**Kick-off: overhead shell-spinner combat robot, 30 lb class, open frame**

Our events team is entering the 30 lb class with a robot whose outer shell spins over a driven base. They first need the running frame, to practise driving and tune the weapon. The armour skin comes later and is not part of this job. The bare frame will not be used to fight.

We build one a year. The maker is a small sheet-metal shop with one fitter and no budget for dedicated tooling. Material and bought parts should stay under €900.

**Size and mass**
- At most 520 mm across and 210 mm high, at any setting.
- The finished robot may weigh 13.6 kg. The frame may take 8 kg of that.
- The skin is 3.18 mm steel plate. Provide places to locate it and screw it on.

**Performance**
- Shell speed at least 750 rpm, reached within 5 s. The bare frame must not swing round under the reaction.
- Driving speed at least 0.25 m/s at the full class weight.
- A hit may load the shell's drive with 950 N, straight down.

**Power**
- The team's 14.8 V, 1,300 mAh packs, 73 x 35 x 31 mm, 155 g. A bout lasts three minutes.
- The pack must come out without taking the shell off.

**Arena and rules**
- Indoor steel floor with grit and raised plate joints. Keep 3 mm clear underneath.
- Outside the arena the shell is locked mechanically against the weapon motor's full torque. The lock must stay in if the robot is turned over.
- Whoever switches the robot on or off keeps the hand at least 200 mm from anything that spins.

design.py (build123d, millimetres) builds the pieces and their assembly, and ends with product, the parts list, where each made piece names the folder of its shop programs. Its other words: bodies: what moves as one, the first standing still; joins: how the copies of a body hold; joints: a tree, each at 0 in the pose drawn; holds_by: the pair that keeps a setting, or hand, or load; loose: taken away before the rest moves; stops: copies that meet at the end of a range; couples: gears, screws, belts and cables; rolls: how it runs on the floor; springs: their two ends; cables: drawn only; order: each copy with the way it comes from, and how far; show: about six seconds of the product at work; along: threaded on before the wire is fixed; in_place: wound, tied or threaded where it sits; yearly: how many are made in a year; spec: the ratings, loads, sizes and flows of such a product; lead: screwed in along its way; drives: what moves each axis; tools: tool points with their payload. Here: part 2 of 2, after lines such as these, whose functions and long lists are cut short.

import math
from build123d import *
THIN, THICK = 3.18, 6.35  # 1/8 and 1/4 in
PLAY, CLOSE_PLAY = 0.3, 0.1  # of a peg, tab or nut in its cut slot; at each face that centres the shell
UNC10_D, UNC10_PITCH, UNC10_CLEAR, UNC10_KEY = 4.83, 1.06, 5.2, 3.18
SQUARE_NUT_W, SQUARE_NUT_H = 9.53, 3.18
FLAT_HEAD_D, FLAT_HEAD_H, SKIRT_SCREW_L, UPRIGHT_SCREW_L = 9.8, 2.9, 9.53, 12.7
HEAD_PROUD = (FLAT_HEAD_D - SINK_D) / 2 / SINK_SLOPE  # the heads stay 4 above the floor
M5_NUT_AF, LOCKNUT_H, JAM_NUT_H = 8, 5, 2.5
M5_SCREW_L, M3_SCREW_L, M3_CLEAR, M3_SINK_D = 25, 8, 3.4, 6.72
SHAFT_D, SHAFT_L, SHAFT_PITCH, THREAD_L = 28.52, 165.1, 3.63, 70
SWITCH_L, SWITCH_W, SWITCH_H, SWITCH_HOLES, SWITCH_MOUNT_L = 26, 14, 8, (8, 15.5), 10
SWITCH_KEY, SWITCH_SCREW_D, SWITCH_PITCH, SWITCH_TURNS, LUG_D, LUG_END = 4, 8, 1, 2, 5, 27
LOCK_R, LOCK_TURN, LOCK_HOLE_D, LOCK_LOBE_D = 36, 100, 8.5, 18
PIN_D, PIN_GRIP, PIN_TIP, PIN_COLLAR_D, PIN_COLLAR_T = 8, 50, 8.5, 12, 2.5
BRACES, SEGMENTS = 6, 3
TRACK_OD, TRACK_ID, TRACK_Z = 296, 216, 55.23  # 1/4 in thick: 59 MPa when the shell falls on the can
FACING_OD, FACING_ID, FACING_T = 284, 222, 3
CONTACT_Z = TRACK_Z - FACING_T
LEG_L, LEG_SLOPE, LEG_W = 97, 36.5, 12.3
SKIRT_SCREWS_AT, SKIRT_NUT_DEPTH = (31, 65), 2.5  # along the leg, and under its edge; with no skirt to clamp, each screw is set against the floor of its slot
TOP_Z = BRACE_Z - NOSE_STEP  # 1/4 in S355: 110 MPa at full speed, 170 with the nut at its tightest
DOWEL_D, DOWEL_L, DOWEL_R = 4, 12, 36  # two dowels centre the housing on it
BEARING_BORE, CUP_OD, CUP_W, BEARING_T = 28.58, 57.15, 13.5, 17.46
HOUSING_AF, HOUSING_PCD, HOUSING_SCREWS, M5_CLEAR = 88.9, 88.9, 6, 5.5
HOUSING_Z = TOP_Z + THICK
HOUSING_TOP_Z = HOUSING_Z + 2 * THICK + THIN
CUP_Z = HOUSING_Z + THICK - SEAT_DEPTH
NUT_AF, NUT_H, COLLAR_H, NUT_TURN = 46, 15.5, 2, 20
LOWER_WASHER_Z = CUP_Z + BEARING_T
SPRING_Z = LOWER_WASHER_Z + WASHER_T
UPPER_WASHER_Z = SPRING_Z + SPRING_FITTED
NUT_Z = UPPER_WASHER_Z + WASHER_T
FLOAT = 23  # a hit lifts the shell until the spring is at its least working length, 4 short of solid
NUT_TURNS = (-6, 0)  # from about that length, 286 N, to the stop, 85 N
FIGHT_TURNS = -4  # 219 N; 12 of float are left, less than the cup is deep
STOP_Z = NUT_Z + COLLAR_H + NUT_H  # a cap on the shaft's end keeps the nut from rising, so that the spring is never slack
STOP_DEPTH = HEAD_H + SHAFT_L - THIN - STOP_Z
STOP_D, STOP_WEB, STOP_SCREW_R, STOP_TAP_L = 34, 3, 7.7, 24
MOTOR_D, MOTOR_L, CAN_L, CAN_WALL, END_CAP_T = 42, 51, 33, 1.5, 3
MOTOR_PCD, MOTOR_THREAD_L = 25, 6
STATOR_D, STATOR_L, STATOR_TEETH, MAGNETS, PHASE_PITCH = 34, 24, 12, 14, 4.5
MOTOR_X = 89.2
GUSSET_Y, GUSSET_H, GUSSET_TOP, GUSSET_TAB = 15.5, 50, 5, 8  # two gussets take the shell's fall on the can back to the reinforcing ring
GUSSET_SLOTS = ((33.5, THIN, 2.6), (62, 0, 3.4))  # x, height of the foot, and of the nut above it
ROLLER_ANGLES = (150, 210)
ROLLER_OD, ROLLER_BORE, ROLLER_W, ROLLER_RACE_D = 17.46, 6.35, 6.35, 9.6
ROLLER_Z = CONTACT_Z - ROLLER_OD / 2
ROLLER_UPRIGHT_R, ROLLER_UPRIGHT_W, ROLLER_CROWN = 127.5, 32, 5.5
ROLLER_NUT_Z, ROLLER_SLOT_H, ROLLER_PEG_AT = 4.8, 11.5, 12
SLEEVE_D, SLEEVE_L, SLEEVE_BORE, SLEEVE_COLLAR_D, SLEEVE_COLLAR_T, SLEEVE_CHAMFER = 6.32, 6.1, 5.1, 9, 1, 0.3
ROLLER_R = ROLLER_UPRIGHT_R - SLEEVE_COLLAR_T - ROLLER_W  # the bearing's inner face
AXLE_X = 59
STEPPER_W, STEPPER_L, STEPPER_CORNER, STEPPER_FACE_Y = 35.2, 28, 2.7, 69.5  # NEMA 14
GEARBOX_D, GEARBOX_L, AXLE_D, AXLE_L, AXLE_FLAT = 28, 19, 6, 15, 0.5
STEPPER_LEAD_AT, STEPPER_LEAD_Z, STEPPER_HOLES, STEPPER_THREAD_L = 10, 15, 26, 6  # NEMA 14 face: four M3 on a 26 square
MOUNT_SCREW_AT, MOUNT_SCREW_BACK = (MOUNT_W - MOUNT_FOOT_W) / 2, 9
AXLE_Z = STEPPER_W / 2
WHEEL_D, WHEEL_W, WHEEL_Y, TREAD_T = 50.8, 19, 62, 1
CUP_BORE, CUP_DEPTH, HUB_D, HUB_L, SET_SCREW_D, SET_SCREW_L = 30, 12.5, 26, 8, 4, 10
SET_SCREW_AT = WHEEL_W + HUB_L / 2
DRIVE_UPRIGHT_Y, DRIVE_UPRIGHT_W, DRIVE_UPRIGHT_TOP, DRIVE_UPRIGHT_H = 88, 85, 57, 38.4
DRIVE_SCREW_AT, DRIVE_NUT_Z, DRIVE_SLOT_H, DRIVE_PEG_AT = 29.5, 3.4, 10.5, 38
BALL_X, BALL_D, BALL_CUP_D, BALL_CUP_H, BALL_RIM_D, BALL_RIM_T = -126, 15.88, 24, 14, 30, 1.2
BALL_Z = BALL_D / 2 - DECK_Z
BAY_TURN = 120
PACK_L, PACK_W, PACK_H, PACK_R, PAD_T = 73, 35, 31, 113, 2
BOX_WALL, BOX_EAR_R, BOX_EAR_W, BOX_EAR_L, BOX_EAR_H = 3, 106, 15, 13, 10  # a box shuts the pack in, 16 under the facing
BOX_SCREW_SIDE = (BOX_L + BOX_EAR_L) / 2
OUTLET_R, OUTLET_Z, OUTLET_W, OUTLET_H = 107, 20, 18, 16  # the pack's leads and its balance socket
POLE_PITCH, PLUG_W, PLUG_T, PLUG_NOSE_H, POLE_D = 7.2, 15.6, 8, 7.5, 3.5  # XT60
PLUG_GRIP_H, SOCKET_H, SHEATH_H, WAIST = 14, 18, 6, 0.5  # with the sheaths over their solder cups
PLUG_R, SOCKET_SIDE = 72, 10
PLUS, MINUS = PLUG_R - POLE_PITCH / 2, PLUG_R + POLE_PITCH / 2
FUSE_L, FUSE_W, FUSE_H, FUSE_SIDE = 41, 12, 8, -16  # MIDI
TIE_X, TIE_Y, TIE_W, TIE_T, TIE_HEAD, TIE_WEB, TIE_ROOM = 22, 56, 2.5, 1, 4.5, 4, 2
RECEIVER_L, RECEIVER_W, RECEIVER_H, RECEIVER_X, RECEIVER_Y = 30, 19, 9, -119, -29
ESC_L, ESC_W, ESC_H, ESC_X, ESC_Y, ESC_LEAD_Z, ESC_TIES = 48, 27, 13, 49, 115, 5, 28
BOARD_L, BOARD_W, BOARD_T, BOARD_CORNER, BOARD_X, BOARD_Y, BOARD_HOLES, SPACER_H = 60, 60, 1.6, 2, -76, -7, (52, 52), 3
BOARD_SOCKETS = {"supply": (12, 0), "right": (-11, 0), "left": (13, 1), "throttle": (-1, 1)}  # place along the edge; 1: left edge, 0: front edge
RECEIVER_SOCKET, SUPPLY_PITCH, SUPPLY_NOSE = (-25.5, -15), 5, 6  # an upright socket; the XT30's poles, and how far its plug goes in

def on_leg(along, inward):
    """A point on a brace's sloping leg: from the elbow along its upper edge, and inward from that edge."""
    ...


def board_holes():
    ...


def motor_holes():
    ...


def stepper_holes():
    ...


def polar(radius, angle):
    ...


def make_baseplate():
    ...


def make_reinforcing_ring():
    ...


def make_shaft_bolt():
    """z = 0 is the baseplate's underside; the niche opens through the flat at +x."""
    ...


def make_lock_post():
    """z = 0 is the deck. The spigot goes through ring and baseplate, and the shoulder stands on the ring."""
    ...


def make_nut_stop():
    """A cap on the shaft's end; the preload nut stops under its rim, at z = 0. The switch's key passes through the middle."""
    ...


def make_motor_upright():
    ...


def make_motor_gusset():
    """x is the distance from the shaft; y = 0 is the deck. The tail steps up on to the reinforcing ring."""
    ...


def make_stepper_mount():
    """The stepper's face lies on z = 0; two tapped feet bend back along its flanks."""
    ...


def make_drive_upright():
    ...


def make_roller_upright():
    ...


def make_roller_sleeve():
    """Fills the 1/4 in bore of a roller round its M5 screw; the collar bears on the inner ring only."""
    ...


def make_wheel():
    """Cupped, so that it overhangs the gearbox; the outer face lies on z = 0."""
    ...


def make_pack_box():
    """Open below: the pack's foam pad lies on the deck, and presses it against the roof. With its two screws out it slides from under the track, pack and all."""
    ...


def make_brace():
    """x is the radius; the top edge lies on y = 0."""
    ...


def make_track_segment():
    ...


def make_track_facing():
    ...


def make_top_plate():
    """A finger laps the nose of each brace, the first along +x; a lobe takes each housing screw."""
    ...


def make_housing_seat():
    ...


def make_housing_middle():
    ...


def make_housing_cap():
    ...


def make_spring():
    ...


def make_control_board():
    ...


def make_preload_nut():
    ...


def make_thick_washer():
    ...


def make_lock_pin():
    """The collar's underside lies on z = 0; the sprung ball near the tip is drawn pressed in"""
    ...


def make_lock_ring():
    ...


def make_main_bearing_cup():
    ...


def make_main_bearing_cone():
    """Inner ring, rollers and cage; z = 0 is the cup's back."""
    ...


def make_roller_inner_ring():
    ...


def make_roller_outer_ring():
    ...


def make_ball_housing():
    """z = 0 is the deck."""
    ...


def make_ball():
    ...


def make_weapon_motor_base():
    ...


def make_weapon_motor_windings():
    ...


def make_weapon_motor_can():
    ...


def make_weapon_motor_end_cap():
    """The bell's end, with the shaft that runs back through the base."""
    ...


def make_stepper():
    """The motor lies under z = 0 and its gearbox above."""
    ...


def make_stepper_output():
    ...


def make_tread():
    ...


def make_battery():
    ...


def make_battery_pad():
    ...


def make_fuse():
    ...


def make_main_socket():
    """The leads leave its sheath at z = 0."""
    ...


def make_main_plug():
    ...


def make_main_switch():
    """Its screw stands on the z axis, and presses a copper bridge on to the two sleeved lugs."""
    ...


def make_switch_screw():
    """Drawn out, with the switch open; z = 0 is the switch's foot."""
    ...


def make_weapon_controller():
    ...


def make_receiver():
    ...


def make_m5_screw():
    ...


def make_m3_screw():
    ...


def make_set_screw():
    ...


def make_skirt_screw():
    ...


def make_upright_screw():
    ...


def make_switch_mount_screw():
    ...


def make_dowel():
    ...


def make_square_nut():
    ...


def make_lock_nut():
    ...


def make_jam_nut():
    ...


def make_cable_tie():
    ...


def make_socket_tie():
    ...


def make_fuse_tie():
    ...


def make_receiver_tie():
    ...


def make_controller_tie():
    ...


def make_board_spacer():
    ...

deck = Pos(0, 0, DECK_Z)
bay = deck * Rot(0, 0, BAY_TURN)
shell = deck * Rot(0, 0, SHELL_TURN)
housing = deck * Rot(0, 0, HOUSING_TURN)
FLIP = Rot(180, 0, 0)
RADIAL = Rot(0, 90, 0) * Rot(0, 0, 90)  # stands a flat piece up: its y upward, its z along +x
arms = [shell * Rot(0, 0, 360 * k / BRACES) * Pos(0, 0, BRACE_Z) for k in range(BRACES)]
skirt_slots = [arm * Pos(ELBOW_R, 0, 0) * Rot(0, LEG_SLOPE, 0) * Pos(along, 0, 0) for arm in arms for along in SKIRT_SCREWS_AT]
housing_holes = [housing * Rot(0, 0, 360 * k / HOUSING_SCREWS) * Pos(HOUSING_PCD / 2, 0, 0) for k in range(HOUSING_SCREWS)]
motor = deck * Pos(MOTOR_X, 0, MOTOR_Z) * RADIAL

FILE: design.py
stands = [deck * Rot(0, 0, angle) * Pos(ROLLER_UPRIGHT_R, 0, 0) * RADIAL for angle in ROLLER_ANGLES]
rollers = [stand * Pos(0, ROLLER_Z, 0) for stand in stands]
sides = [deck * Pos(AXLE_X, 0, 0) * Rot(0, 0, turn) * Rot(90, 0, 0) for turn in (0, 180)]  # left, right; z points inward
axles = [side * Pos(0, AXLE_Z, 0) for side in sides]
upright_slots = [(side * Pos(at, 0, -DRIVE_UPRIGHT_Y - THIN / 2) * Rot(-90, 0, 0), DRIVE_NUT_Z) for side in sides for at in (-DRIVE_SCREW_AT, DRIVE_SCREW_AT)]
upright_slots += [(stand * Pos(0, 0, THICK / 2) * Rot(-90, 0, 0), ROLLER_NUT_Z) for stand in stands]
upright_slots += [(deck * Pos(x, side * GUSSET_Y, 0), foot + nut) for side in (1, -1) for x, foot, nut in GUSSET_SLOTS]
upright_slots += [(bay * Pos(BOX_EAR_R, side * BOX_SCREW_SIDE, 0), DRIVE_NUT_Z) for side in (1, -1)]
deck_holes = [slot for slot, _ in upright_slots]
deck_holes += [side * Pos(at, 0, -STEPPER_FACE_Y - MOUNT_SCREW_BACK) * Rot(-90, 0, 0) for side in sides for at in (-MOUNT_SCREW_AT, MOUNT_SCREW_AT)]
switch = bay * Pos(0, 0, THIN)
switch_holes = [bay * Pos(x, 0, 0) for x in SWITCH_HOLES]
lock = deck * Rot(0, 0, LOCK_TURN) * Pos(LOCK_R, 0, HOUSING_TOP_Z) * Rot(0, 0, 90)
board = deck * Pos(BOARD_X, BOARD_Y, SPACER_H)
connector = bay * Pos(PLUG_R, SOCKET_SIDE, PLUG_T / 2) * Rot(-90, 0, 180)
ties = {  # width and height of what each holds, and its places on the deck
    "Cable tie": (TIE_WEB, TIE_ROOM, [Pos(TIE_X, y) for y in (TIE_Y, -TIE_Y)]),
    "Socket tie": (PLUG_W - 2 * WAIST, PLUG_T - WAIST, [Rot(0, 0, BAY_TURN) * Pos(PLUG_R, SOCKET_SIDE + SHEATH_H + (TIE_W + PLAY) / 2)]),
    "Fuse tie": (FUSE_W, FUSE_H, [Rot(0, 0, BAY_TURN) * Pos(PLUS, FUSE_SIDE)]),
    "Receiver tie": (RECEIVER_W, RECEIVER_H, [Pos(RECEIVER_X, RECEIVER_Y)]),
    "Controller tie": (ESC_W, ESC_H, [Pos(ESC_X + side * ESC_TIES / 2, ESC_Y) * Rot(0, 0, 90) for side in (-1, 1)]),
}

if __name__ == "__main__":
    brace, segment, washer = make_brace(), make_track_segment(), make_thick_washer()
    drive_upright, roller_upright, sleeve = make_drive_upright(), make_roller_upright(), make_roller_sleeve()
    inner_ring, outer_ring = make_roller_inner_ring(), make_roller_outer_ring()
    stepper, output, wheel, tread = make_stepper(), make_stepper_output(), make_wheel(), make_tread()
    m5_screw, m3_screw, set_screw, lock_nut = make_m5_screw(), make_m3_screw(), make_set_screw(), make_lock_nut()
    skirt_screw, upright_screw, square_nut, spacer = make_skirt_screw(), make_upright_screw(), make_square_nut(), make_board_spacer()
    jam_nut, dowel, gusset, mount, mount_screw = make_jam_nut(), make_dowel(), make_motor_gusset(), make_stepper_mount(), make_switch_mount_screw()
    cable_tie, socket_tie, fuse_tie, receiver_tie, controller_tie = make_cable_tie(), make_socket_tie(), make_fuse_tie(), make_receiver_tie(), make_controller_tie()
    assembly = Compound(children=[
        deck * Pos(0, 0, -THIN) * make_baseplate(),  # Baseplate-1
        deck * make_reinforcing_ring(),  # Reinforcing ring-1
        bay * Pos(0, 0, -THIN) * make_shaft_bolt(),  # Shaft bolt-1
        deck * Pos(*polar(LOCK_R, LOCK_TURN)) * make_lock_post(),  # Lock post-1
        switch * make_main_switch(),  # Main switch-1
        switch * make_switch_screw(),  # Switch screw-1
        *[hole * Pos(0, 0, -THIN) * FLIP * mount_screw for hole in switch_holes],  # Switch mount screw
        deck * Pos(MOTOR_X - THIN, 0, 0) * RADIAL * make_motor_upright(),  # Motor upright-1
        *[deck * Pos(0, side * GUSSET_Y + THIN / 2, 0) * Rot(90, 0, 0) * gusset for side in (1, -1)],  # Motor gusset
        motor * make_weapon_motor_base(),  # Weapon motor base-1
        motor * make_weapon_motor_windings(),  # Weapon motor windings-1
        motor * make_weapon_motor_can(),  # Weapon motor can-1
        motor * make_weapon_motor_end_cap(),  # Weapon motor end cap-1
        *[motor * Pos(x, y, -THIN) * FLIP * m3_screw for x, y in motor_holes()],  # M3 screw
        *[stand * roller_upright for stand in stands],  # Roller upright
        *[roller * FLIP * sleeve for roller in rollers],  # Roller sleeve
        *[roller * Pos(0, 0, ROLLER_R - ROLLER_UPRIGHT_R) * inner_ring for roller in rollers],  # Roller inner ring
        *[roller * Pos(0, 0, ROLLER_R - ROLLER_UPRIGHT_R) * outer_ring for roller in rollers],  # Roller outer ring
        *[roller * Pos(0, 0, ROLLER_R - ROLLER_UPRIGHT_R) * FLIP * m5_screw for roller in rollers],  # M5 screw
        *[roller * Pos(0, 0, THICK) * lock_nut for roller in rollers],  # Lock nut
        *[side * Pos(0, 0, -DRIVE_UPRIGHT_Y - THIN) * drive_upright for side in sides],  # Drive upright
        *[axle * Pos(0, 0, -STEPPER_FACE_Y) * stepper for axle in axles],  # Stepper
        *[axle * Pos(0, 0, -STEPPER_FACE_Y) * output for axle in axles],  # Stepper output
        *[side * Pos(0, 0, -STEPPER_FACE_Y) * mount for side in sides],  # Stepper mount
        *[axle * Pos(x, y, THIN - STEPPER_FACE_Y) * m3_screw for axle in axles for x, y in stepper_holes()],  # M3 screw
        *[axle * Pos(0, 0, -WHEEL_Y) * wheel for axle in axles],  # Wheel
        *[axle * Pos(0, 0, -WHEEL_Y) * tread for axle in axles],  # Tread
        *[axle * Pos(0, AXLE_D / 2 - AXLE_FLAT + SET_SCREW_L, SET_SCREW_AT - WHEEL_Y) * Rot(-90, 0, 0) * set_screw for axle in axles],  # Set screw
        *[slot * Pos(0, 0, height) * square_nut for slot, height in upright_slots],  # Square nut
        *[hole * Pos(0, 0, -THIN - HEAD_PROUD) * FLIP * upright_screw for hole in deck_holes],  # Upright screw
        deck * Pos(BALL_X, 0, 0) * make_ball_housing(),  # Ball housing-1
        deck * Pos(BALL_X, 0, BALL_Z) * make_ball(),  # Ball-1
        *[board * Pos(x, y, -SPACER_H) * spacer for x, y in board_holes()],  # Board spacer
        board * make_control_board(),  # Control board-1
        *[board * Pos(x, y, BOARD_T) * m3_screw for x, y in board_holes()],  # M3 screw
        deck * Pos(RECEIVER_X, RECEIVER_Y, 0) * Rot(0, 0, 90) * make_receiver(),  # Receiver-1
        bay * Pos(PACK_R, 0, PAD_T) * make_battery(),  # Battery-1
        bay * Pos(PACK_R, 0, 0) * make_battery_pad(),  # Battery pad-1
        bay * Pos(PACK_R, 0, 0) * make_pack_box(),  # Pack box-1
        connector * make_main_socket(),  # Main socket-1
        connector * Pos(0, 0, SOCKET_H) * make_main_plug(),  # Main plug-1
        bay * Pos(PLUS, FUSE_SIDE, 0) * make_fuse(),  # Fuse-1
        deck * Pos(ESC_X, ESC_Y, 0) * make_weapon_controller(),  # Weapon controller-1
        *[deck * place * cable_tie for place in ties["Cable tie"][2]],  # Cable tie
        *[deck * place * socket_tie for place in ties["Socket tie"][2]],  # Socket tie
        *[deck * place * fuse_tie for place in ties["Fuse tie"][2]],  # Fuse tie
        *[deck * place * receiver_tie for place in ties["Receiver tie"][2]],  # Receiver tie
        *[deck * place * controller_tie for place in ties["Controller tie"][2]],  # Controller tie
        *[housing * Rot(0, 0, 360 * k / SEGMENTS) * Pos(0, 0, TRACK_Z) * segment for k in range(SEGMENTS)],  # Track segment
        shell * Pos(0, 0, CONTACT_Z) * make_track_facing(),  # Track facing-1
        *[arm * Pos(0, THICK / 2, 0) * Rot(90, 0, 0) * brace for arm in arms],  # Brace
        *[slot * Pos(0, 0, -SKIRT_NUT_DEPTH) * FLIP * square_nut for slot in skirt_slots],  # Square nut
        *[slot * Pos(0, 0, THIN) * skirt_screw for slot in skirt_slots],  # Skirt screw
        shell * Pos(0, 0, TOP_Z) * make_top_plate(),  # Top plate-1
        *[shell * Pos(side * DOWEL_R, 0, TOP_Z) * dowel for side in (1, -1)],  # Dowel
        housing * Pos(0, 0, HOUSING_Z) * make_housing_seat(),  # Housing seat-1
        housing * Pos(0, 0, HOUSING_Z + THICK) * make_housing_middle(),  # Housing middle-1
        housing * Pos(0, 0, HOUSING_Z + 2 * THICK) * make_housing_cap(),  # Housing cap-1
        *[hole * Pos(0, 0, HOUSING_TOP_Z) * m5_screw for hole in housing_holes],  # M5 screw
        *[hole * Pos(0, 0, TOP_Z) * FLIP * jam_nut for hole in housing_holes],  # Jam nut
        deck * Pos(0, 0, CUP_Z) * make_main_bearing_cup(),  # Main bearing cup-1
        deck * Pos(0, 0, CUP_Z) * make_main_bearing_cone(),  # Main bearing cone-1
        deck * Pos(0, 0, LOWER_WASHER_Z) * washer,  # Thick washer-1
        deck * Pos(0, 0, SPRING_Z) * make_spring(),  # Spring-1
        deck * Pos(0, 0, UPPER_WASHER_Z) * washer,  # Thick washer-2
        deck * Pos(0, 0, NUT_Z) * Rot(0, 0, NUT_TURN) * make_preload_nut(),  # Preload nut-1
        bay * Pos(0, 0, STOP_Z) * make_nut_stop(),  # Nut stop-1
        *[bay * Pos(side * STOP_SCREW_R, 0, STOP_Z + STOP_DEPTH + STOP_WEB) * m5_screw for side in (1, -1)],  # M5 screw
        lock * make_lock_pin(),  # Lock pin-1
        lock * make_lock_ring(),  # Lock ring-1
    ])


# ---- Product

def at(place, x=0, y=0, z=0):
    return [round(v, 3) for v in (place * Pos(x, y, z)).position]


def way(place, x=0, y=0, z=0):
    return [round(v, 6) for v in (place * Pos(x, y, z)).position - place.position]


def copies(name, first, last):
    return [f"{name}-{k}" for k in range(first, last + 1)]


def thread(male, d, pitch, start, end, x=0, y=0):
    return {"male": male, "d": d, "pitch": pitch, "from": [x, y, start], "to": [x, y, end]}


def put(names, direction, travel):
    return {"put": names if isinstance(names, list) else [names], "from": direction, "travel": travel}


def cable(d, finish, *points):
    """Each point: a place, a position there, and the way the cable runs."""
    return {"d": d, "finish": finish, "through": [["base", at(place, *spot), way(place, *heading)] for place, spot, heading in points]}


def board_socket(name, aside=0, deep=0):
    """A point in the mouth of a socket on the control board, and the way out of it."""
    along, left = BOARD_SOCKETS[name]
    return (board, (along + aside, BOARD_W / 2 - deep, BOARD_T + 2), (0, 1, 0)) if left else (board, (BOARD_L / 2 - deep, along + aside, BOARD_T + 2), (1, 0, 0))


def reverse(point):
    return point[0], point[1], tuple(-v for v in point[2])


def roller_steps(k):
    n, inward = k + 1, way(rollers[k], z=-1)
    return [{"group": f"roller {n}", "steps": [
        {"put": [f"Roller sleeve-{n}"]},
        put([f"Roller inner ring-{n}", f"Roller outer ring-{n}"], inward, 15),
        put(f"M5 screw-{n}", inward, 35),
        put(f"Roller upright-{n}", way(rollers[k], z=1), 30),
        put(f"Lock nut-{n}", way(rollers[k], z=1), 20)]},
        put(f"@roller {n}", UP, 60), put(f"Square nut-{4 + n}", inward, 15), put(f"Upright screw-{4 + n}", DOWN, 20)]


def drive_steps(k):
    n, inward = k + 1, way(sides[k], z=1)
    return [{"group": f"drive {n}", "steps": [
        {"put": [f"Stepper-{n}", f"Stepper output-{n}"]},
        put(f"Stepper mount-{n}", inward, 55),
        put(copies("M3 screw", 4 * n + 1, 4 * n + 4), inward, 45),
        put(f"Wheel-{n}", inward, 35),
        put(f"Set screw-{n}", UP, 30),
        {"put": [f"Tread-{n}"], "in_place": "wound"}]},
        put(f"@drive {n}", UP, 70), put(copies("Upright screw", 11 + 2 * n, 12 + 2 * n), DOWN, 20), put(f"Drive upright-{n}", UP, 60),
        put(copies("Square nut", 2 * n - 1, 2 * n), way(sides[k], z=-1), 9), put(copies("Upright screw", 2 * n - 1, 2 * n), DOWN, 20)]


def skirt_steps(k):
    return [put(copies("Square nut", 13 + 2 * k, 14 + 2 * k), way(arms[k], y=1), 15), put(copies("Skirt screw", 1 + 2 * k, 2 + 2 * k), way(skirt_slots[2 * k], z=1), 15)]


UP, DOWN = [0, 0, 1], [0, 0, -1]
STEEL, DECK_PAINT, FRAME_PAINT, UPRIGHT_PAINT = "mild steel S235", "#918787 paint", "#a8a59d paint", "#77808f paint"
RED, BLACK, GREY = "#7a2622 plastic", "black rubber", "#85807f plastic"
WEAPON_MOTOR = "brushless outrunner motor 4250, 350 KV, 14.8 V, 53 A, 1190 W, shaft 5"
GEARED_STEPPER = "geared stepper motor NEMA 14, 35 x 28, 3.5 ohm, 3.5 mH, 1 A, 0.12 N m, planetary gearbox 5:1, D shaft 6"
MAIN_BEARING = "taper roller bearing 15590/15520, 28.58 x 57.15 x 17.46"
ROLLER_BEARING = "ball bearing 1602-ZZ, 6.35 x 17.46 x 6.35"
BALL_TRANSFER = "ball castor 15.88, flanged cup 24, steel ball, 9 kg"
MAIN_SWITCH = "screw power switch for combat robots, single pole, 60 A, 100 A peak, 26 x 14 x 8, hex key 4"
LOCK_PIN = f"detent pin {PIN_D} x {PIN_GRIP} with ring, stainless, 30 kN double shear"
PIN_DRAWN = 160
LEAD_Z, LUG_Z, PLUG_BACK = PLUG_T / 2, THIN + SWITCH_H / 2, SOCKET_SIDE + SOCKET_H + PLUG_GRIP_H
DRIVE_R = (FACING_ID / 2 + MOTOR_X + MOTOR_L) / 2  # middle of the line on which the can touches
ESC_BACK, ESC_FRONT = ESC_X - ESC_L / 2, ESC_X + ESC_L / 2
TIE_COPIES = [copy for name, (_, _, places) in ties.items() for copy in copies(name, 1, len(places))]

product = {
    "name": "Shell-spinner combat robot, 30 lb class",
    "yearly": 1,
    "pieces": {
        "Baseplate": {"folder": "baseplate", "material": STEEL, "finish": DECK_PAINT},
        "Reinforcing ring": {"folder": "reinforcing_ring", "material": STEEL, "finish": "#eeeee6 paint"},
        "Shaft bolt": {"folder": "shaft_bolt", "material": "structural steel S355", "finish": "steel"},
        "Lock post": {"folder": "lock_post", "material": "structural steel S355", "finish": DECK_PAINT},
        "Motor upright": {"folder": "motor_upright", "material": STEEL, "finish": UPRIGHT_PAINT},
        "Motor gusset": {"folder": "motor_gusset", "material": STEEL, "finish": DECK_PAINT},
        "Stepper mount": {"folder": "stepper_mount", "material": STEEL, "finish": UPRIGHT_PAINT},
        "Pack box": {"folder": "pack_box", "material": "PA12", "finish": GREY},
        "Drive upright": {"folder": "drive_upright", "material": STEEL, "finish": UPRIGHT_PAINT},
        "Roller upright": {"folder": "roller_upright", "material": STEEL, "finish": UPRIGHT_PAINT},
        "Roller sleeve": {"folder": "roller_sleeve", "material": "brass C360", "finish": "brass"},
        "Wheel": {"folder": "wheel", "material": "acetal (POM)", "finish": "white plastic"},
        "Brace": {"folder": "brace", "material": STEEL, "finish": FRAME_PAINT},
        "Track segment": {"folder": "track_segment", "material": STEEL, "finish": FRAME_PAINT},
        "Track facing": {"folder": "track_facing", "material": "rubber NBR", "finish": "dark grey rubber"},
        "Top plate": {"folder": "top_plate", "material": "structural steel S355", "finish": FRAME_PAINT},
        "Housing seat": {"folder": "housing_seat", "material": STEEL, "finish": "zinc steel"},
        "Housing middle": {"folder": "housing_middle", "material": STEEL, "finish": "zinc steel"},
        "Housing cap": {"folder": "housing_cap", "material": STEEL, "finish": "zinc steel"},
        "Spring": {"folder": "spring", "material": "spring steel", "finish": "zinc steel"},
        "Nut stop": {"folder": "nut_stop", "material": STEEL, "finish": "steel"},
        "Control board": {"folder": "control_board", "material": "FR4"},
        "Preload nut": {"bought": "thin collar lock nut 1-1/8-7 UNC, all-metal, prevailing torque", "material": "steel", "finish": "steel", "grams": 165},
        "Thick washer": {"bought": "thick plain washer 1-1/8 in, 29.4 x 57.2 x 6", "material": "steel", "finish": "zinc steel", "grams": 89},
        "Lock pin": {"bought": LOCK_PIN, "material": "stainless steel 304", "finish": "stainless steel", "grams": 26.9},
        "Lock ring": {"bought": LOCK_PIN, "material": "stainless steel 304", "finish": "stainless steel", "grams": 1.5},
        "Main bearing cup": {"bought": MAIN_BEARING, "material": "bearing steel 100Cr6", "finish": "ground steel", "grams": 75},
        "Main bearing cone": {"bought": MAIN_BEARING, "material": "bearing steel 100Cr6", "finish": "ground steel", "grams": 125},
        "Roller inner ring": {"bought": ROLLER_BEARING, "material": "bearing steel 100Cr6", "finish": "ground steel", "grams": 2},
        "Roller outer ring": {"bought": ROLLER_BEARING, "material": "bearing steel 100Cr6", "finish": "ground steel", "grams": 5},
        "Ball housing": {"bought": BALL_TRANSFER, "material": "steel", "finish": "zinc steel", "grams": 25},
        "Ball": {"bought": BALL_TRANSFER, "material": "bearing steel 100Cr6", "finish": "chrome", "grams": 16},
        "Weapon motor base": {"bought": WEAPON_MOTOR, "material": "aluminium 6061-T6", "finish": "#737a86 paint", "grams": 46,
                              "threads": [thread(False, 3, 0.5, 0, MOTOR_THREAD_L, x, y) for x, y in motor_holes()]},
        "Weapon motor windings": {"bought": WEAPON_MOTOR, "material": "copper on silicon steel", "finish": "copper", "grams": 125},
        "Weapon motor can": {"bought": WEAPON_MOTOR, "material": "steel", "finish": "#737a86 paint", "grams": 73},
        "Weapon motor end cap": {"bought": WEAPON_MOTOR, "material": "aluminium and steel", "finish": "black anodised", "grams": 22},
        "Stepper": {"bought": GEARED_STEPPER, "material": "steel", "finish": "#7a8090 paint", "grams": 200,
                    "threads": [thread(False, 3, 0.5, 0, -STEPPER_THREAD_L, x, y) for x, y in stepper_holes()]},
        "Stepper output": {"bought": GEARED_STEPPER, "material": "steel", "finish": "steel", "grams": 20},
        "Tread": {"bought": "self-fusing silicone rubber tape 19 wide, wound 1 thick", "material": "silicone", "finish": "#f4f4f4 plastic", "grams": 5.7},
        "Battery": {"bought": "lithium polymer battery 4S, 14.8 V, 1300 mAh, 45C, 73 x 35 x 31, with leads and balance socket", "material": "lithium polymer", "finish": "#50545c plastic", "grams": 155},
        "Battery pad": {"bought": "self-adhesive foam tape, 35 wide, 73 long, 3 thick, squeezed to 2", "material": "foam", "finish": "dark grey plastic", "grams": 1},
        "Fuse": {"bought": "MIDI fuse 60 A 32 V, ISO 8820-5, 41 x 12 x 8, in line, in shrink sleeve", "material": "PA6", "finish": "black plastic", "grams": 10},
        "Main socket": {"bought": "battery connector XT60H with pins, two poles, 60 A, with insulating sheath", "material": "PA6", "finish": "dark grey plastic", "grams": 4},
        "Main plug": {"bought": "battery plug XT60H, two poles, 60 A, with insulating sheath", "material": "PA6", "finish": "dark grey plastic", "grams": 4},
        "Main switch": {"bought": MAIN_SWITCH, "material": "PA6", "finish": "black plastic", "grams": 9,
                        "threads": [thread(False, SWITCH_SCREW_D, SWITCH_PITCH, 1, SWITCH_H), *(thread(False, 3, 0.5, 0, SWITCH_H - 3, x) for x in SWITCH_HOLES)]},
        "Switch screw": {"bought": MAIN_SWITCH, "material": "steel", "finish": "blackened steel", "grams": 1.5,
                         "threads": [thread(True, SWITCH_SCREW_D, SWITCH_PITCH, 1 + SWITCH_TURNS * SWITCH_PITCH, SWITCH_H)]},
        "Weapon controller": {"bought": "programmable brushless speed controller 90 A, 100 A peak, 2 to 7 cells, with low-voltage cut-off, current cut-off set to 53 A, soft start set to 5 s",
                              "material": "aluminium", "finish": "#6b7079 paint", "grams": 60},
        "Receiver": {"bought": "radio receiver 2.4 GHz, 3 channels, 5 V, with failsafe", "material": "ABS", "finish": "dark grey plastic", "grams": 7},
        **{name: {"bought": "cable tie 2.5 x 160, nylon, 80 N, tail cut off", "material": "PA6", "finish": GREY, "grams": 0.2} for name in ties},
        "Board spacer": {"bought": "round spacer M3 x 3, bore 3.2, outside 6, nylon", "material": "PA6", "finish": "black plastic", "grams": 0.1},
        "Skirt screw": {"bought": "countersunk socket screw 10-24 UNC x 3/8 in, with locking patch", "material": "stainless steel 304", "finish": "#5c5f6a paint", "grams": 1.7,
                        "threads": [thread(True, UNC10_D, UNC10_PITCH, -FLAT_HEAD_H, -SKIRT_SCREW_L)]},
        "Upright screw": {"bought": "countersunk socket screw 10-24 UNC x 1/2 in, with locking patch", "material": "steel", "finish": "blackened steel", "grams": 2.2,
                          "threads": [thread(True, UNC10_D, UNC10_PITCH, -FLAT_HEAD_H, -UPRIGHT_SCREW_L)]},
        "Square nut": {"bought": "square nut 10-24 UNC, 9.53 x 3.18", "material": "steel", "finish": "steel", "grams": 1.8,
                       "threads": [thread(False, UNC10_D, UNC10_PITCH, 0, SQUARE_NUT_H)]},
        "Lock nut": {"bought": "nylon-insert lock nut M5, DIN 985", "material": "steel", "finish": "zinc steel", "grams": 1.2,
                     "threads": [thread(False, 5, 0.8, 0, LOCKNUT_H)]},
        "Jam nut": {"bought": "ISO4035 M5", "finish": "zinc steel"},
        "M5 screw": {"bought": f"ISO4762 M5x{M5_SCREW_L}", "finish": "steel"},
        "M3 screw": {"bought": f"ISO4762 M3x{M3_SCREW_L}"},  # set in threadlocker
        "Switch mount screw": {"bought": f"ISO10642 M3x{SWITCH_MOUNT_L}"},
        "Dowel": {"bought": f"ISO2338 {DOWEL_D}x{DOWEL_L}"},
        "Set screw": {"bought": f"ISO4026 M{SET_SCREW_D}x{SET_SCREW_L}"},
    },
    "bodies": {
        "base": ["Baseplate-1"],
        "cone": ["Main bearing cone-1", "Thick washer-1"],
        "shell": [*copies("Track segment", 1, SEGMENTS), "Track facing-1", *copies("Brace", 1, BRACES), *copies("Square nut", 13, 24), *copies("Skirt screw", 1, 12), "Top plate-1", *copies("Dowel", 1, 2),
                  "Housing seat-1", "Housing middle-1", "Housing cap-1", *copies("M5 screw", 3, 8), *copies("Jam nut", 1, HOUSING_SCREWS), "Main bearing cup-1"],
        "nut": ["Preload nut-1", "Thick washer-2"],  # the washer follows the nut up and down, but need not turn with it
        "weapon rotor": ["Weapon motor can-1", "Weapon motor end cap-1"],
        "left roller": ["Roller outer ring-1"],
        "right roller": ["Roller outer ring-2"],
        **{f"{side} wheel": [f"Stepper output-{n}", f"Wheel-{n}", f"Tread-{n}", f"Set screw-{n}"] for n, side in enumerate(("left", "right"), 1)},
        "ball": ["Ball-1"],
        "switch screw": ["Switch screw-1"],
        "lock pin": ["Lock pin-1", "Lock ring-1"],
    },
    "joins": [
        # MIG welds, in short opposite runs, with the bolt clamped down on its shoulder
        ["Shaft bolt-1", "Baseplate-1", "weld"], ["Shaft bolt-1", "Reinforcing ring-1", "weld"], ["Reinforcing ring-1", "Baseplate-1", "weld"],
        # MIG weld, all round the spigot's chamfer from below, with the post clamped square on its shoulder
        ["Lock post-1", "Baseplate-1", "weld"],
        # MIG welds, on the gussets' outer sides
        *[[name, "Motor upright-1", "weld"] for name in copies("Motor gusset", 1, 2)],
        # MIG welds, with the track clamped to a flat plate, and kept off its underside; the track's three joints are first ground to a V, 5 deep from above, and filled; the shell is then balanced on its bearing by grinding the braces' toes
        *[[f"Track segment-{k + 1}", f"Track segment-{(k + 1) % SEGMENTS + 1}", "weld"] for k in range(SEGMENTS)],
        *[[f"Brace-{k + 1}", f"Track segment-{(k + 1) // 2 % SEGMENTS + 1}", "weld"] for k in range(BRACES)],
        *[["Top plate-1", name, "weld"] for name in copies("Brace", 1, BRACES)],
        # two-part contact cement, good for 120 C, pressed on blasted steel
        *[["Track facing-1", name, "glue"] for name in copies("Track segment", 1, SEGMENTS)],
        # adhesive tape; ties go over receiver and controller as well
        *[[name, "Baseplate-1", "glue"] for name in ("Receiver-1", "Weapon controller-1")], ["Battery pad-1", "Battery-1", "glue"],
        # epoxy; the ball's load goes through its rim
        ["Ball housing-1", "Baseplate-1", "glue"],
        ["Main bearing cup-1", "Housing middle-1", "press"], *[[name, "Top plate-1", "press"] for name in copies("Dowel", 1, 2)],
        ["Main plug-1", "Main socket-1", "press"],  # it is held by its sprung pins, and pulls out by hand
        *[[name, "Baseplate-1", "tie"] for name in TIE_COPIES],
        ["Socket tie-1", "Main socket-1", "tie"], ["Fuse tie-1", "Fuse-1", "tie"], ["Receiver tie-1", "Receiver-1", "tie"],
        *[[name, "Weapon controller-1", "tie"] for name in copies("Controller tie", 1, 2)],
        # tape wound on under tension
        *[[f"Tread-{n}", f"Wheel-{n}", "linked"] for n in (1, 2)],
    ],
    "joints": [
        {"name": "float", "type": "slide", "on": "base", "moves": "cone", "at": at(deck, z=CUP_Z), "axis": UP, "range": [0, FLOAT], "holds_by": "load"},
        {"name": "shell", "type": "hinge", "on": "cone", "moves": "shell", "at": at(deck, z=CUP_Z + CUP_W / 2), "axis": UP},
        {"name": "preload", "type": "screw", "on": "base", "moves": "nut", "at": at(deck, z=NUT_Z), "axis": UP, "pitch": SHAFT_PITCH, "range": [360 * turns for turns in NUT_TURNS]},
        {"name": "weapon rotor", "type": "hinge", "on": "base", "moves": "weapon rotor", "at": at(motor, z=MOTOR_L - CAN_L / 2), "axis": way(motor, z=1)},
        *[{"name": f"{side} roller", "type": "hinge", "on": "base", "moves": f"{side} roller", "at": at(roller, z=-SLEEVE_COLLAR_T - ROLLER_W / 2), "axis": way(roller, z=1)} for side, roller in zip(("left", "right"), rollers)],
        *[{"name": f"{side} wheel", "type": "hinge", "on": "base", "moves": f"{side} wheel", "at": at(axle, z=WHEEL_W / 2 - WHEEL_Y), "axis": [0, 1, 0]} for side, axle in zip(("left", "right"), axles)],
        {"name": "ball", "type": "hinge", "on": "base", "moves": "ball", "at": at(deck, BALL_X, 0, BALL_Z), "axis": [0, 1, 0]},  # it rolls any way
        {"name": "switch", "type": "screw", "on": "base", "moves": "switch screw", "at": at(switch, z=SWITCH_H / 2), "axis": UP, "pitch": SWITCH_PITCH, "range": [-360 * SWITCH_TURNS, 0]},
        {"name": "weapon lock", "type": "slide", "on": "base", "moves": "lock pin", "at": at(lock), "axis": UP, "range": [0, PIN_DRAWN], "loose": True},
    ],
    "stops": [{"joint": "float", "at": 0, "between": ["Track facing-1", "Weapon motor can-1"]},
              {"joint": "preload", "at": 0, "between": ["Preload nut-1", "Nut stop-1"]}],
    "couples": [  # radial cylinders that roll on the facing's flat underside
        {"follows": "weapon rotor", "drive": "shell", "between": ["Weapon motor can-1", "Track facing-1"], "friction": True, "ratio": -round(DRIVE_R / (MOTOR_D / 2), 1)},
        {"follows": "left roller", "drive": "shell", "between": ["Roller outer ring-1", "Track facing-1"], "friction": True, "ratio": -round((ROLLER_R + ROLLER_W / 2) / (ROLLER_OD / 2), 1)},
        {"follows": "right roller", "drive": "shell", "between": ["Roller outer ring-2", "Track facing-1"], "friction": True, "ratio": -round((ROLLER_R + ROLLER_W / 2) / (ROLLER_OD / 2), 1)},
    ],
    "springs": [{"copy": "Spring-1", "from": ["cone", at(deck, z=SPRING_Z)], "to": ["nut", at(deck, z=UPPER_WASHER_Z)]}],
    "rolls": {"along": [1, 0, 0], "wheels": [["left wheel", "Tread-1"], ["right wheel", "Tread-2"], ["ball", "Ball-1"]]},
    "tools": [{"on": "Brace-1", "at": at(arms[0], on_leg(LEG_L, 0)[0], 0, on_leg(LEG_L, 0)[1]), "payload_kg": 0}],
    "drives": [
        # 1.45 N m at 53 A and 5,180 rpm unloaded, through the 6:1 friction stage. That grips with 4.6 N m as the nut stands, for spin tests, and with 9.8 at FIGHT_TURNS:
        # then a held shell stalls the motor and the controller cuts off, so the can skids only in the instant of a hit.
        # Each start, and each restart after a cut-off, follows the 5 s ramp: 0.045 kg m2 take 0.8 N m, and the wheels hold 1.0 on a floor of friction 0.6
        {"joint": "shell", "by": ["Weapon motor base-1", "Weapon motor can-1"], "rated": 8, "peak": 8.7, "speed": 5100},
        # 0.12 N m through 5:1. The choppers keep up the full current to 600 rpm, 0.32 m/s, where the pair still pushes with 31 N
        *[{"joint": f"{side} wheel", "by": [f"Stepper-{n}", f"Stepper output-{n}"], "rated": 0.4, "peak": 0.54, "speed": 720} for n, side in enumerate(("left", "right"), 1)],
    ],
    # Pack rail: 4S pack, 14.8 V, through its plug, the 60 A fuse and the main switch; plug or switch cuts everything (12 AWG). The controller's cut-off keeps it to 55 A.
    # Weapon motor: 53 A, from the 90 A controller on the pack rail by three phase leads (14 AWG).
    # Drive rail: 14.8 V, 2 A at most, from switch and socket to the board's 3 A fuse, by leads that bear the 60 A fuse (14 AWG).
    # Steppers: 1 A a phase, each from its own chopper module on the board (DRV8825, 1.5 A without a heat sink, 1.1 W lost) by two pairs.
    # Logic rail: 5 V, 0.06 A, from the board's regulator (0.7 W lost), for the microcontroller and the receiver.
    # Receiver: three channels to the board (five cores), which passes the throttle to the weapon controller (two cores); all stop when the signal is lost.
    # The fuse guards the pack against a short; at 3.3 V a cell the controller stops the weapon, and the board the wheels. Like all fighting packs it has no board that could cut out in a bout.
    # There is no brake or encoder, and no wire crosses a joint. The pack is charged out of the robot, on a balancing charger.
    "cables": [
        # from the pack to its plug, in a loop that lets the plug come out
        *[cable(4, finish, (bay, (OUTLET_R + PLUG_R - pole, PACK_L / 2, OUTLET_Z - OUTLET_H / 4), (0, 1, 0)),
                (bay, ((OUTLET_R + PLUG_R) / 2, PLUG_BACK + (OUTLET_R + PLUG_R) / 2 - pole, 11), (-1, 0, -0.3)), (bay, (pole, PLUG_BACK, LEAD_Z), (0, -1, 0))) for finish, pole in ((RED, PLUS), (BLACK, MINUS))],
        # plus: socket to fuse, fuse to switch, switch to weapon controller
        cable(4, RED, (bay, (PLUS, SOCKET_SIDE, LEAD_Z), (0, -1, 0)), (bay, (PLUS, FUSE_SIDE + FUSE_L / 2, LEAD_Z), (0, -1, 0))),
        cable(4, RED, (bay, (PLUS, FUSE_SIDE - FUSE_L / 2, LEAD_Z), (0, -1, 0)), (bay, (56, -49, 6), (-1, 0, 0.1)), (bay, (43.5, -36, LUG_Z), (0, 1, 0)),
              (bay, (45, -18, LUG_Z), (0, 1, 0)), (bay, (31, -POLE_PITCH / 2, LUG_Z), (-1, 0, 0)), (bay, (LUG_END, -POLE_PITCH / 2, LUG_Z), (-1, 0, 0))),

        cable(4, RED, (bay, (LUG_END, POLE_PITCH / 2, LUG_Z), (1, 0, 0)), (bay, (54, -14, 9), (0.5, -1, 0.15)), (bay, (67, -37, 12), (0.7, -1, 0)), (deck, (ESC_BACK, ESC_Y - 4, ESC_LEAD_Z), (1, 0, 0))),
        # minus: socket to weapon controller
        cable(4, BLACK, (bay, (MINUS + 1, SOCKET_SIDE, LEAD_Z - 1), (0, -1, 0)), (bay, (80, FUSE_SIDE, 2.2), (0.1, -1, 0)), (deck, (1, 100, 3), (0.7, 1, 0.1)), (deck, (ESC_BACK, ESC_Y + 3, ESC_LEAD_Z), (1, 0, 0))),
        # the controller's three phases to the motor
        *[cable(3.4, BLACK, (deck, (ESC_FRONT, ESC_Y + (k - 1) * PHASE_PITCH, ESC_LEAD_Z), (1, 0, 0)),
                (deck, (MOTOR_X + 10 + k * PHASE_PITCH, DRIVE_UPRIGHT_Y, 31), (0.15, -1, 0.5)),
                (motor, (MOTOR_D / 2 + 3, 0, (MOTOR_L - CAN_L) / 2 + k * PHASE_PITCH), (-1, 0, 0))) for k in (-1, 0, 1)],
        # switch and socket to control board
        cable(3.4, RED, (bay, (LUG_END - LUG_D / 2, (POLE_PITCH + LUG_D) / 2, LUG_Z), (0, 1, 0)), reverse(board_socket("supply", SUPPLY_PITCH / 2, SUPPLY_NOSE))),
        cable(3.4, BLACK, (bay, (MINUS, SOCKET_SIDE, LEAD_Z + 2.5), (0, -1, 0.8)), (bay, (64, -1, 16), (-1, 0, 0.2)), (deck, (-27, 15, 12), (-0.25, -1, -0.25)),
              reverse(board_socket("supply", -SUPPLY_PITCH / 2, SUPPLY_NOSE))),
        # receiver to control board, and the throttle on to the weapon controller along the foot of the pack's box
        cable(2.6, GREY, (deck, (RECEIVER_X, RECEIVER_Y + RECEIVER_L / 3, RECEIVER_H), (0, 0, 1)), (board, (RECEIVER_SOCKET[0] - 9, RECEIVER_SOCKET[1] + 1.5, 17), (1, -0.15, 0)),
              (board, (*RECEIVER_SOCKET, BOARD_T + 6), (0, 0, -1))),
        cable(2, GREY, board_socket("throttle"), (deck, (-79, 39, 1), (0, 1, 0)), (bay, (87, 33, 1), (0.3, -1, 0)), (bay, (89.5, -38, 1), (0, -1, 0)), (deck, (5, 115, 2), (0.7, 1, 0.2)),
              (deck, (ESC_BACK, ESC_Y + 9, ESC_LEAD_Z), (1, 0, 0))),
        # a twisted pair to each phase of each stepper
        *[cable(1.8, GREY, board_socket(name, 2 * k), *((deck, (x, y - k * s, z), (1, slope, 0)) for x, y, z, slope in route), (deck, (TIE_X + k, TIE_Y * s, TIE_ROOM / 2), (0, s, 0)),
                (deck, (TIE_X + 2 + k, (STEPPER_FACE_Y + 1) * s, 8), (0.3, s, 0.8)), (deck, (AXLE_X - STEPPER_W / 2, (STEPPER_FACE_Y + STEPPER_LEAD_AT - k) * s, STEPPER_LEAD_Z), (1, 0, 0)))
          for name, s, route in (("left", 1, ((-48, 38, 1, 0.4), (-8, 47, 1, 0), (13, 46, 1, 0))), ("right", -1, ((-28, -22, THIN + 1, -0.3), (2, -33, THIN + 1, -0.4), (17, -43, THIN + 1, -1)))) for k in (-1, 1)],
    ],
    "order": [
        {"put": ["Baseplate-1"]},
        put("Reinforcing ring-1", UP, 20), put("Shaft bolt-1", UP, 30), put("Lock post-1", UP, 20),
        put(["Main switch-1", "Switch screw-1"], way(bay, x=1), 35), put(copies("Switch mount screw", 1, 2), DOWN, 20),
        {"group": "weapon drive", "steps": [
            {"put": ["Motor upright-1"]}, put(copies("Motor gusset", 1, 2), [-1, 0, 0], 15),
            put(["Weapon motor base-1", "Weapon motor windings-1", "Weapon motor can-1", "Weapon motor end cap-1"], [1, 0, 0], 60),
            put(copies("M3 screw", 1, 4), [-1, 0, 0], 70)]},
        put("@weapon drive", UP, 70),
        put(copies("Square nut", 7, 8), [0, 1, 0], 15), put(copies("Square nut", 9, 10), [0, -1, 0], 15), put(copies("Upright screw", 7, 10), DOWN, 20),
        put(["Ball housing-1", "Ball-1"], DOWN, 25),
        *roller_steps(0), *roller_steps(1), *drive_steps(0), *drive_steps(1),
        put(copies("Board spacer", 1, 4), UP, 15), put("Control board-1", UP, 30), put(copies("M3 screw", 13, 16), UP, 20),
        put(["Receiver-1", "Weapon controller-1", "Main socket-1", "Fuse-1"], UP, 50),
        {"put": TIE_COPIES, "in_place": "tied"},
        {"group": "shell", "steps": [
            {"put": ["Track segment-1"]}, put("Track segment-2", UP, 20), put("Track segment-3", UP, 20),
            put(copies("Brace", 1, BRACES), UP, 80), put("Top plate-1", UP, 20), put("Track facing-1", DOWN, 70), put(copies("Dowel", 1, 2), UP, 15),
            *[step for k in range(BRACES) for step in skirt_steps(k)],
            {"group": "housing", "steps": [{"put": ["Housing seat-1"]}, put("Housing middle-1", UP, 15), put("Main bearing cup-1", UP, 20), put("Housing cap-1", UP, 20)]},
            put("@housing", UP, 20), put(copies("M5 screw", 3, 8), UP, 35), put(copies("Jam nut", 1, HOUSING_SCREWS), DOWN, 20)]},
        put("@shell", UP, 180),
        put("Main bearing cone-1", UP, 110), put("Thick washer-1", UP, 95), put("Spring-1", UP, 90), put("Thick washer-2", UP, 40), put("Preload nut-1", UP, 30) | {"lead": SHAFT_PITCH, "at": at(deck)},
        put("Nut stop-1", UP, 30), put(copies("M5 screw", 9, 10), UP, 35),
        put(["Lock pin-1", "Lock ring-1"], UP, 100),
        # the pack goes in last, with the shell locked and the switch open
        {"group": "pack", "steps": [{"put": ["Pack box-1"]}, put("Battery-1", DOWN, 40), put("Battery pad-1", DOWN, 10),
                                    put("Square nut-11", way(bay, y=1), 15), put("Square nut-12", way(bay, y=-1), 15)]},
        put("@pack", way(bay * Rot(0, 0, -30), x=1), 90), put(copies("Upright screw", 11, 12), DOWN, 20),
        {"put": ["Main plug-1"], "path": [way(bay, y=PLUG_NOSE_H + 2), [0, 0, 25], [0, -40, 0], [0, 0, 80]]},
    ],
    "show": [
        {"move": {"preload": 360 * FIGHT_TURNS}, "seconds": 1},
        {"move": {"weapon lock": PIN_DRAWN}, "seconds": 0.5},
        {"move": {"switch": -360 * SWITCH_TURNS}, "seconds": 0.4},
        {"move": {"shell": 360}, "seconds": 1.2},
        {"move": {"shell": 1080, "roll": 250}, "seconds": 1.5, "steady": True},
        {"move": {"shell": 1260, "float": 8}, "seconds": 0.4, "steady": True},
        {"move": {"shell": 1440, "float": 0}, "seconds": 0.4, "steady": True},
        {"move": {"shell": 2160, "roll": 0}, "seconds": 1.5, "steady": True},
    ],
    "spec": {
        "size": [None, None, 197],
        "grams": 13600,
        "volts": 14.8,
        "loads": [{"on": "Weapon motor can-1", "newtons": 950, "way": DOWN}],  # the shell's fall back after a hit: 35 N m on the motor's bracket
    },
}
